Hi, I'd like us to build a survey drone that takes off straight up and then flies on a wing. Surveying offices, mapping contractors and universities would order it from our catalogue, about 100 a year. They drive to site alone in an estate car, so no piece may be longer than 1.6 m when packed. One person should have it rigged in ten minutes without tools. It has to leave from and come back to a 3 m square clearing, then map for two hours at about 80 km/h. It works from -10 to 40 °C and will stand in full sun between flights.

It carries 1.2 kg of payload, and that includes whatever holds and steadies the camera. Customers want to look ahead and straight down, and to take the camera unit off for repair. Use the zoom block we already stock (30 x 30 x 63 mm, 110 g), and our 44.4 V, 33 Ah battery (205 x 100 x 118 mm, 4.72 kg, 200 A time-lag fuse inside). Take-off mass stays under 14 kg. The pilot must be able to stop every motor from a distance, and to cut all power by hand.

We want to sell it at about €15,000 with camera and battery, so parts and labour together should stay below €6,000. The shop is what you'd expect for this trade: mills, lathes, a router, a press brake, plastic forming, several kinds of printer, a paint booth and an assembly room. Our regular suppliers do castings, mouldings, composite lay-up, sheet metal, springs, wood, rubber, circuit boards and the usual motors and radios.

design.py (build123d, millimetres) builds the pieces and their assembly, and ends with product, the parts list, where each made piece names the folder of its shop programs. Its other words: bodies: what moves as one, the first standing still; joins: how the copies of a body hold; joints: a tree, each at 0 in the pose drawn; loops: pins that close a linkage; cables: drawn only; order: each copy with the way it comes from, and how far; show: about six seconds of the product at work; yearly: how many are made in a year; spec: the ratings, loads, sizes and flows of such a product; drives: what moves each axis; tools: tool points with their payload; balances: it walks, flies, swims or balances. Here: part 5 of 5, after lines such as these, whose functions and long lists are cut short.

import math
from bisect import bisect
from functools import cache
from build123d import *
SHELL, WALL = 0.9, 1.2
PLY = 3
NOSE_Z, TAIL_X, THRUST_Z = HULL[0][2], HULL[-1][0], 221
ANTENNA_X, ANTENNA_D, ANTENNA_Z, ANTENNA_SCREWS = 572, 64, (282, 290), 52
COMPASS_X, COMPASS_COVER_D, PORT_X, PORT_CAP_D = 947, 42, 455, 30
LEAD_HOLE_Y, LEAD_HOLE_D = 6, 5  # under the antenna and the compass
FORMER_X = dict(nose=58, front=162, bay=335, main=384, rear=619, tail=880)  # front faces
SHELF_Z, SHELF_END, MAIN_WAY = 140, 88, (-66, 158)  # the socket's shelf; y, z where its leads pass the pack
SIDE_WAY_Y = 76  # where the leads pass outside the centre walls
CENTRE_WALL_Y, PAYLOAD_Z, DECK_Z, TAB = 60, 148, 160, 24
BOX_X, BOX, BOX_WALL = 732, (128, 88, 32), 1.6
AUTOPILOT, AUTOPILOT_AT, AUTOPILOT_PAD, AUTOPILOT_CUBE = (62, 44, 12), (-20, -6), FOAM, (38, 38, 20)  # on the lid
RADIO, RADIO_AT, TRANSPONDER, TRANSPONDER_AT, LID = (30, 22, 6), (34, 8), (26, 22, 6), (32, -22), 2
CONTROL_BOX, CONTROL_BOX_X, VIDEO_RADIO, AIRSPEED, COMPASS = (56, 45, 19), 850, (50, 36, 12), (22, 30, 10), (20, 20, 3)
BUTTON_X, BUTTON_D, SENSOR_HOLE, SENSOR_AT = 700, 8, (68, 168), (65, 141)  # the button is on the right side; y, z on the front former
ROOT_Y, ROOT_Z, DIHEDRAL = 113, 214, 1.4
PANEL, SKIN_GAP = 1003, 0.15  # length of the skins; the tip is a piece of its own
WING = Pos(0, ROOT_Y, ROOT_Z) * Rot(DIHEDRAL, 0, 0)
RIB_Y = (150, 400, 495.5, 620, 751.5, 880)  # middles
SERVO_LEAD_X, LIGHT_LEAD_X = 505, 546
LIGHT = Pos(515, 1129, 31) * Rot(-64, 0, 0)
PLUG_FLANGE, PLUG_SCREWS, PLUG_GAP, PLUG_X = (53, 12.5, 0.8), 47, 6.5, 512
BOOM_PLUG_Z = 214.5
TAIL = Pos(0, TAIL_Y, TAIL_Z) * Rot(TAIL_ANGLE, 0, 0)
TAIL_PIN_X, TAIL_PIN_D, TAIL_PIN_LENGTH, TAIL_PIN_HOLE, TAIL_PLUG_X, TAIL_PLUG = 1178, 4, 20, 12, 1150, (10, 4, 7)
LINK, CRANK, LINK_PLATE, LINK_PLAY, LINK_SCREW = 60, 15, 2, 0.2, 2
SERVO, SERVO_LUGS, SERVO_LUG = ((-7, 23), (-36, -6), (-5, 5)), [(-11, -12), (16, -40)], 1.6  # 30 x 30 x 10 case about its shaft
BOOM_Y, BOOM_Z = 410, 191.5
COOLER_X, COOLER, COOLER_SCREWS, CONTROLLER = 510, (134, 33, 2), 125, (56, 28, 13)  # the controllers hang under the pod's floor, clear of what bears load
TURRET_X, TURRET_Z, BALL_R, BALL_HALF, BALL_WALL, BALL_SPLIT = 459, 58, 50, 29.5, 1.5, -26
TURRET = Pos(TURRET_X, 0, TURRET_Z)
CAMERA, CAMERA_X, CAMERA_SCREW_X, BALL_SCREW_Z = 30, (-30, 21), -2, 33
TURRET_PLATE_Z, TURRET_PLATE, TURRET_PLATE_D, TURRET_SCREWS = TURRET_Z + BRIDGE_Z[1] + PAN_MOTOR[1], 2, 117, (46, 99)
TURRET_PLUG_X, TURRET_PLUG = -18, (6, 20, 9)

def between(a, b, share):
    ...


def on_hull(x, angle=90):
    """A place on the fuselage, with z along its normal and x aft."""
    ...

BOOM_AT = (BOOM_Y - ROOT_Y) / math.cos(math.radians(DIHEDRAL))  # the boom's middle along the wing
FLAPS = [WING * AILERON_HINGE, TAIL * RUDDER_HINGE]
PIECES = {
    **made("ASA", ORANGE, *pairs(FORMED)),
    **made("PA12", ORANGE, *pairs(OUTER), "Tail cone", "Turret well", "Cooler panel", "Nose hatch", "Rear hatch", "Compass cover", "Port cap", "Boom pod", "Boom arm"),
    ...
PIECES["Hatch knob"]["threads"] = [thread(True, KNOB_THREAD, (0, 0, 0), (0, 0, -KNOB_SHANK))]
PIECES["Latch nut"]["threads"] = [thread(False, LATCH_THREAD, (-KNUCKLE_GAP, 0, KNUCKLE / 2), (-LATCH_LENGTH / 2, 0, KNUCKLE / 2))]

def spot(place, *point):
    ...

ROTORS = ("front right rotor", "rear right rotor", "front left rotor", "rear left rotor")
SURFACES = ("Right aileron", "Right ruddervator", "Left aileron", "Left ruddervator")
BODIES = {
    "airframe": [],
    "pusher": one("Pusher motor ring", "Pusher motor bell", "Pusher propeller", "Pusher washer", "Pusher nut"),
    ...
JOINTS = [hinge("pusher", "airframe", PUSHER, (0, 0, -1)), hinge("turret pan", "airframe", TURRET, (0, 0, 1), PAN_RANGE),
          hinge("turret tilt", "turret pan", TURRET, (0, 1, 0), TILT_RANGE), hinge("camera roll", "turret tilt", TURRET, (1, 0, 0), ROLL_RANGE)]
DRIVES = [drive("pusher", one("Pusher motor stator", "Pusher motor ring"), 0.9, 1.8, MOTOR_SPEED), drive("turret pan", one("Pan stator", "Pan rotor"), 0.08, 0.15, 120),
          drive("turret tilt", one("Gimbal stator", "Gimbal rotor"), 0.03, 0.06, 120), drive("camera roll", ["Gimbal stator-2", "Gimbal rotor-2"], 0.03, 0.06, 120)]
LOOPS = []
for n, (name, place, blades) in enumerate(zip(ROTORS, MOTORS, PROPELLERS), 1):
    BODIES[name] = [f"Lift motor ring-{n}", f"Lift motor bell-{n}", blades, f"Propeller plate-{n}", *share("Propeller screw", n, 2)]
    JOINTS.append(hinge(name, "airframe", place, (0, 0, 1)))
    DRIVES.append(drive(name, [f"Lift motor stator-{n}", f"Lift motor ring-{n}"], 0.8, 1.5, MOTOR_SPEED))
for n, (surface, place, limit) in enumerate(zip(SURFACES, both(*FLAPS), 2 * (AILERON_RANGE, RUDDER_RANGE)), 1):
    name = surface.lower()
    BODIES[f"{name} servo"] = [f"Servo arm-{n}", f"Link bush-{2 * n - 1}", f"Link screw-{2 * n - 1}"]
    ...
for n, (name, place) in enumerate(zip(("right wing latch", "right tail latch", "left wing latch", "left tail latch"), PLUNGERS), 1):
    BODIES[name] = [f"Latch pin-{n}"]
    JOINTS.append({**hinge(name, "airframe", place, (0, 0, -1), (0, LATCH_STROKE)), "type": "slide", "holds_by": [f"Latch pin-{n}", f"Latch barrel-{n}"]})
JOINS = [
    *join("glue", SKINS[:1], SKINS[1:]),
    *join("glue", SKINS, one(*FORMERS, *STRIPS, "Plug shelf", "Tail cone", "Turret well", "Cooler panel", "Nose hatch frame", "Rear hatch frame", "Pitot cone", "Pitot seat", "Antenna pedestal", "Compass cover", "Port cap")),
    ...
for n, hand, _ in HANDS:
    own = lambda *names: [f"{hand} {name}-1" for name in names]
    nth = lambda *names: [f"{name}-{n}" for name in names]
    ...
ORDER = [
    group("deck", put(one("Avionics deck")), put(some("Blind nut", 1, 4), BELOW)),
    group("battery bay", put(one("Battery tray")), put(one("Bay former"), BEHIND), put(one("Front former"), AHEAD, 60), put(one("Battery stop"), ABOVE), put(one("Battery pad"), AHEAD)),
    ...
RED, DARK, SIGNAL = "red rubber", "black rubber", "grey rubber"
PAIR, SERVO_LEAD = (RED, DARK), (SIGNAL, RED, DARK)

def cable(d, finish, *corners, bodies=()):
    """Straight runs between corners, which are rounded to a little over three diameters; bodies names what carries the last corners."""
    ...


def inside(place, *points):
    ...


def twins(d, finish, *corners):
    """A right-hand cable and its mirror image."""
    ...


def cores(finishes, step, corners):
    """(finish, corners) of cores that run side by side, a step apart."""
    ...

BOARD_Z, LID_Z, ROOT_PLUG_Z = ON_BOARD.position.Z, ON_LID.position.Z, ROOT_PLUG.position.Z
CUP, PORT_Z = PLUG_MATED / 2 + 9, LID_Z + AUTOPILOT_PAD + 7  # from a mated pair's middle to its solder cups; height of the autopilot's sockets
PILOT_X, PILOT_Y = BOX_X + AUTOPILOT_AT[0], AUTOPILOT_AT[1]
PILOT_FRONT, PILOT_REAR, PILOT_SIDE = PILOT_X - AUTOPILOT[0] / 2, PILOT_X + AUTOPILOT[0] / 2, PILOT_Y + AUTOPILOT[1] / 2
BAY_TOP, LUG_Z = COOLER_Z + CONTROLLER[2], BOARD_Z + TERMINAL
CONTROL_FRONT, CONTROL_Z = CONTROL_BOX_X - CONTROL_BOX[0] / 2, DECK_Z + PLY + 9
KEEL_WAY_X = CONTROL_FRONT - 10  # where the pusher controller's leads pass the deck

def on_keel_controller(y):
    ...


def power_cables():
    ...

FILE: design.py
def signal_cables():
    for sign in (1, -1):
        y = PILOT_Y + sign * 8
        yield cable(3, SIGNAL, (PILOT_FRONT, y, PORT_Z), (PLUG_X, y, PORT_Z), (PLUG_X, sign * 44, ROOT_PLUG_Z), (PLUG_X, sign * (ROOT_Y - CUP + 2), ROOT_PLUG_Z))
        plug = inside(TAIL, (TAIL_PLUG_X, -26, 0), (TAIL_PLUG_X, -TAIL_PLUG[2], 0))
        route = [(PILOT_REAR, y, PORT_Z), (790, y, PORT_Z), (900, sign * 5, 215), (1100, sign * 5, 230), (1125, sign * 5, 230), *[(x, sign * y, z) for x, y, z in plug]]
        for finish, core in cores(SERVO_LEAD, (0, 0, 1.1), route):
            yield cable(1.1, finish, *core)
    root = lambda x: (x, ROOT_Y + CUP - 2, ROOT_PLUG_Z)
    yield from twins(2, SIGNAL, root(PLUG_X), *inside(WING, (PLUG_X, 40, 6), (PLUG_X, RIB_Y[0], 6.8), (PLUG_X, BOOM_AT - 40, 8), (PLUG_X, BOOM_AT - 14, 8)), (PLUG_X, BOOM_Y, BOOM_PLUG_Z + CUP - 2))
    for x in (COOLER_X - 44, COOLER_X + 32):
        yield from twins(1.5, SIGNAL, (PLUG_X, BOOM_Y + 2.5, BOOM_PLUG_Z - CUP + 2), (between(PLUG_X, x, 0.2), BOOM_Y + 8, 196), (x, BOOM_Y + 8, 193), (x, BOOM_Y + 8, BAY_TOP))
    through_block = lambda x: [root(x), *inside(WING, (x, 40, 6), (x, RIB_Y[0], 6.8), (x, BOOM_AT - 40, 10), (x, BOOM_AT + 30, 10))]
    to_servo = lambda flap, z: inside(flap, (2 - LINK, -66, z), (2 - LINK, SERVO[1][0], z))
    to_aileron = [*through_block(PLUG_X - 3), *inside(WING, (PLUG_X - 3, RIB_Y[1] - 10, 6.5), (PLUG_X - 2, RIB_Y[3], 6)), *to_servo(FLAPS[0], 2)]
    to_ruddervator = [*inside(TAIL, (TAIL_PLUG_X, TAIL_PLUG[2], 0), (TAIL_PLUG_X, 40, 0)), *to_servo(FLAPS[1], 0)]
    to_light = [*through_block(PLUG_X + 3), *inside(WING, (LIGHT_LEAD_X, RIB_Y[1] - 20, 4.8), (LIGHT_LEAD_X, PANEL + 10, 3.7), (535, 1060, 6.5)), *inside(WING * LIGHT, (0, 0, -40), (0, 0, -8))]
    for finishes, route in ((SERVO_LEAD, to_aileron), (SERVO_LEAD, to_ruddervator), (PAIR, to_light)):
        for finish, core in cores(finishes, (1.1, 0, 0), route):
            yield from twins(1.1, finish, *core)
    cube, cube_z = AUTOPILOT_CUBE[0] / 2, PORT_Z + 19
    yield cable(3, SIGNAL, (ANTENNA_X, LEAD_HOLE_Y, ANTENNA_Z[0]), (ANTENNA_X, LEAD_HOLE_Y, cube_z), (PILOT_X - cube, LEAD_HOLE_Y, cube_z))
    yield cable(2, SIGNAL, spot(on_hull(COMPASS_X), 0, LEAD_HOLE_Y, 5 - WALL - COMPASS[2]), (COMPASS_X, LEAD_HOLE_Y, cube_z), (PILOT_X + cube, LEAD_HOLE_Y, cube_z))
    yield cable(2, SIGNAL, (PILOT_REAR, PILOT_Y, PORT_Z + 1), (KEEL_WAY_X, 0, PORT_Z + 1), on_keel_controller(0))
    for (x, y), size in ((RADIO_AT, RADIO), (TRANSPONDER_AT, TRANSPONDER)):
        yield cable(2, SIGNAL, (PILOT_REAR, y, LID_Z + 4.5), (BOX_X + x - size[0] / 2, y, LID_Z + 4.5))
    sensor_x, (sensor_y, sensor_z) = FORMER_X["front"] - AIRSPEED[2], SENSOR_AT
    yield cable(3, SIGNAL, (sensor_x + 2, SENSOR_HOLE[0], sensor_z + AIRSPEED[1] / 2), (sensor_x + 1, *SENSOR_HOLE), (346, *SENSOR_HOLE),
                (378, SIDE_WAY_Y, MAIN_WAY[1]), (420, SIDE_WAY_Y, MAIN_WAY[1]), (520, 74, 190), (560, 74, 190), (560, 45, 190), (600, 12, PORT_Z), (PILOT_FRONT, 12, PORT_Z))
    for finish, core in cores(SERVO_LEAD, (1.1, 0, 0), [*inside(on_hull(BUTTON_X, 0), (0, 0, -12), (0, 0, -19)), (BUTTON_X, 50, PORT_Z), (BUTTON_X, PILOT_SIDE, PORT_Z)]):
        yield cable(1.1, finish, *core)
    for sign in (1, -1):
        yield cable(2.4, "clear silicone", (26, sign * 1.3, NOSE_Z), (34, sign * 1.3, NOSE_Z), (50, 27 + sign * 2, 123 + sign * 2), (68, 32 + sign * 2, 123 + sign * 2), (86, 56, 128 + sign * 2),
                    (130, sensor_y, sensor_z + sign * 5), (sensor_x, sensor_y, sensor_z + sign * 5))
    yield cable(2, SIGNAL, (PILOT_REAR, -24, PORT_Z + 1), (KEEL_WAY_X, -19, PORT_Z + 1), (KEEL_WAY_X, -19, CONTROL_Z), (CONTROL_FRONT, -19, CONTROL_Z))
    radio = (CONTROL_BOX_X - VIDEO_RADIO[0] / 2, 12, DECK_Z + PLY + CONTROL_BOX[2] + 7)
    yield cable(3, SIGNAL, (CONTROL_FRONT, 12, CONTROL_Z - 4), (KEEL_WAY_X, 12, CONTROL_Z - 4), (KEEL_WAY_X, *radio[1:]), radio)


def turret_cables():
    """One lead runs from the controller to the turret's plug, with a loop of 120 for lowering the turret; from the socket on, thin coaxial bundles twist in the hollow shafts."""
    plug_x, top = TURRET_X + TURRET_PLUG_X, TURRET_PLATE_Z + TURRET_PLATE + 2 * TURRET_PLUG[2]
    yield cable(4, DARK, (CONTROL_FRONT, -12, CONTROL_Z), (806, -13, CONTROL_Z), (805, -49, 184), (660, -49, 186), (632, -38, 186), (600, -38, 186), (540, -38, 172), (404, -38, 173),
                (402, -10, 204), (plug_x, 0, 204), (plug_x, 0, top))
    start, level = TURRET_PLUG_X + TURRET_PLUG[0] / 2, TURRET_PLATE_Z + TURRET_PLATE + 3 - TURRET_Z
    pan, tilt, roll = "turret pan", "turret tilt", "camera roll"
    yield cable(1.5, DARK, *inside(TURRET, (start - TURRET_PLUG[0], 8, level + 2), (-30, 12.4, level + 2), (-30, 12.4, 69), (-18.5, 7.7, 69)))

    def to_yoke(x, side):
        return [(start, x * 4, level), (x, side, level + 2), (x, side, 70), (x, side, 51.5), (x, side * 29, 51.5), (x, side * 35, 44), (x, side * 34.5, 34), (-6, side * 35, 28), (-8, side * 38, 21)]

    yield cable(1.5, DARK, *inside(TURRET, *to_yoke(0, 1), (-5, 43.5, 15), (0, 46, 5), (0, 46, 0), (0, 40, 0)), bodies=[pan] * 10)
    hub = lambda x: [(x - 4, -42, 16), (x, -43, 0), (x, -34, 0), (x, -23, 0)]
    yield cable(1.5, DARK, *inside(TURRET, *to_yoke(0.8, -1), *hub(2), (13, -23, -10), (26, -23, -10), (37.7, -20, -10), (37.7, -12.1, -7)), bodies=[pan] * 8 + [tilt] * 6)
    yield cable(1.5, DARK, *inside(TURRET, *to_yoke(-0.8, -1), *hub(-2), (-14, -24, -8), (-20, -24, 14), (-20, -8, 30), (-20, 6, 26), (-20, 0, CAMERA / 2)), bodies=[pan] * 8 + [tilt] * 5 + [roll] * 2)


# A lead of several cores is drawn as one cable where they share a jacket; the ring lugs on the board's terminals, and the bullet and signal plugs at the bought units, are left out
# Rails, all from the 44.4 V 33 Ah battery through the 200 A time-lag fuse inside it, the 180 A anti-spark plug, which is the main switch, a pair of 8 AWG and the power board's shunt:
#   44.4 V: 53 A in hover, 134 A at full lift, 179 A with the pusher at full power too, and 225 A for seconds with all five controllers at their 45 A limit. Each of the
#       four lift controllers has a pair of 12 AWG through the 55 A contacts of the root and boom plugs, the pusher's a pair of its own; three phase leads run from
#       each controller to its motor. These motors have no brake or encoder of their own. Current and voltage reach the autopilot in the 5 V lead.
#   7.4 V 4 A, step-down converter with its own fuse: the autopilot's servo rail, which is also its second supply, four servos and two lights (through the root and tail plugs).
#   5 V 4 A, the same: autopilot, and from its ports satellite receiver, compass, airspeed sensor, data radio, traffic receiver and arming button.
#   12 V 4 A, the same: turret controller, and from it the video radio, in one lead with the encoded video, and through the turret's plug three gimbal motors with
#       their encoders, and the camera.
#   The arming button, or the motor stop over the radio, makes the autopilot stop all five controllers; pulling the battery plug cuts everything.
CABLES = [*power_cables(), *signal_cables(), *turret_cables()]


def flight(turns, pusher, surface, pan, tilt, roll):
    return {**{name: sense * turns for name, sense in zip(ROTORS, (1, -1, -1, 1))}, "pusher": pusher,
            **{f"{name.lower()} servo": sense * surface for name, sense in zip(SURFACES, (1, 1, -1, 1))}, "turret pan": pan, "turret tilt": tilt, "camera roll": roll}


product = {
    "name": "VTOL survey aircraft", "yearly": 100, "balances": True,
    "pieces": PIECES, "bodies": BODIES, "joins": JOINS, "joints": JOINTS, "loops": LOOPS, "drives": DRIVES, "cables": CABLES, "order": ORDER,
    "tools": [{"on": "Payload plate-1", "at": [TURRET_X, 0, PAYLOAD_Z], "payload_kg": 1.2}],
    "show": [{"move": flight(1080, 0, 0, 0, -60, 0), "seconds": 1.5, "steady": True}, {"move": flight(2160, 720, 20, 80, -45, 45), "seconds": 1.5, "steady": True},
             {"move": flight(2520, 1800, -20, -80, -110, -45), "seconds": 2, "steady": True}, {"move": flight(2880, 2520, 0, 0, 0, 0), "seconds": 1, "steady": True}],
    "spec": {"grams": 11880, "size": [None, 2500, None], "volts": 44.4},
}
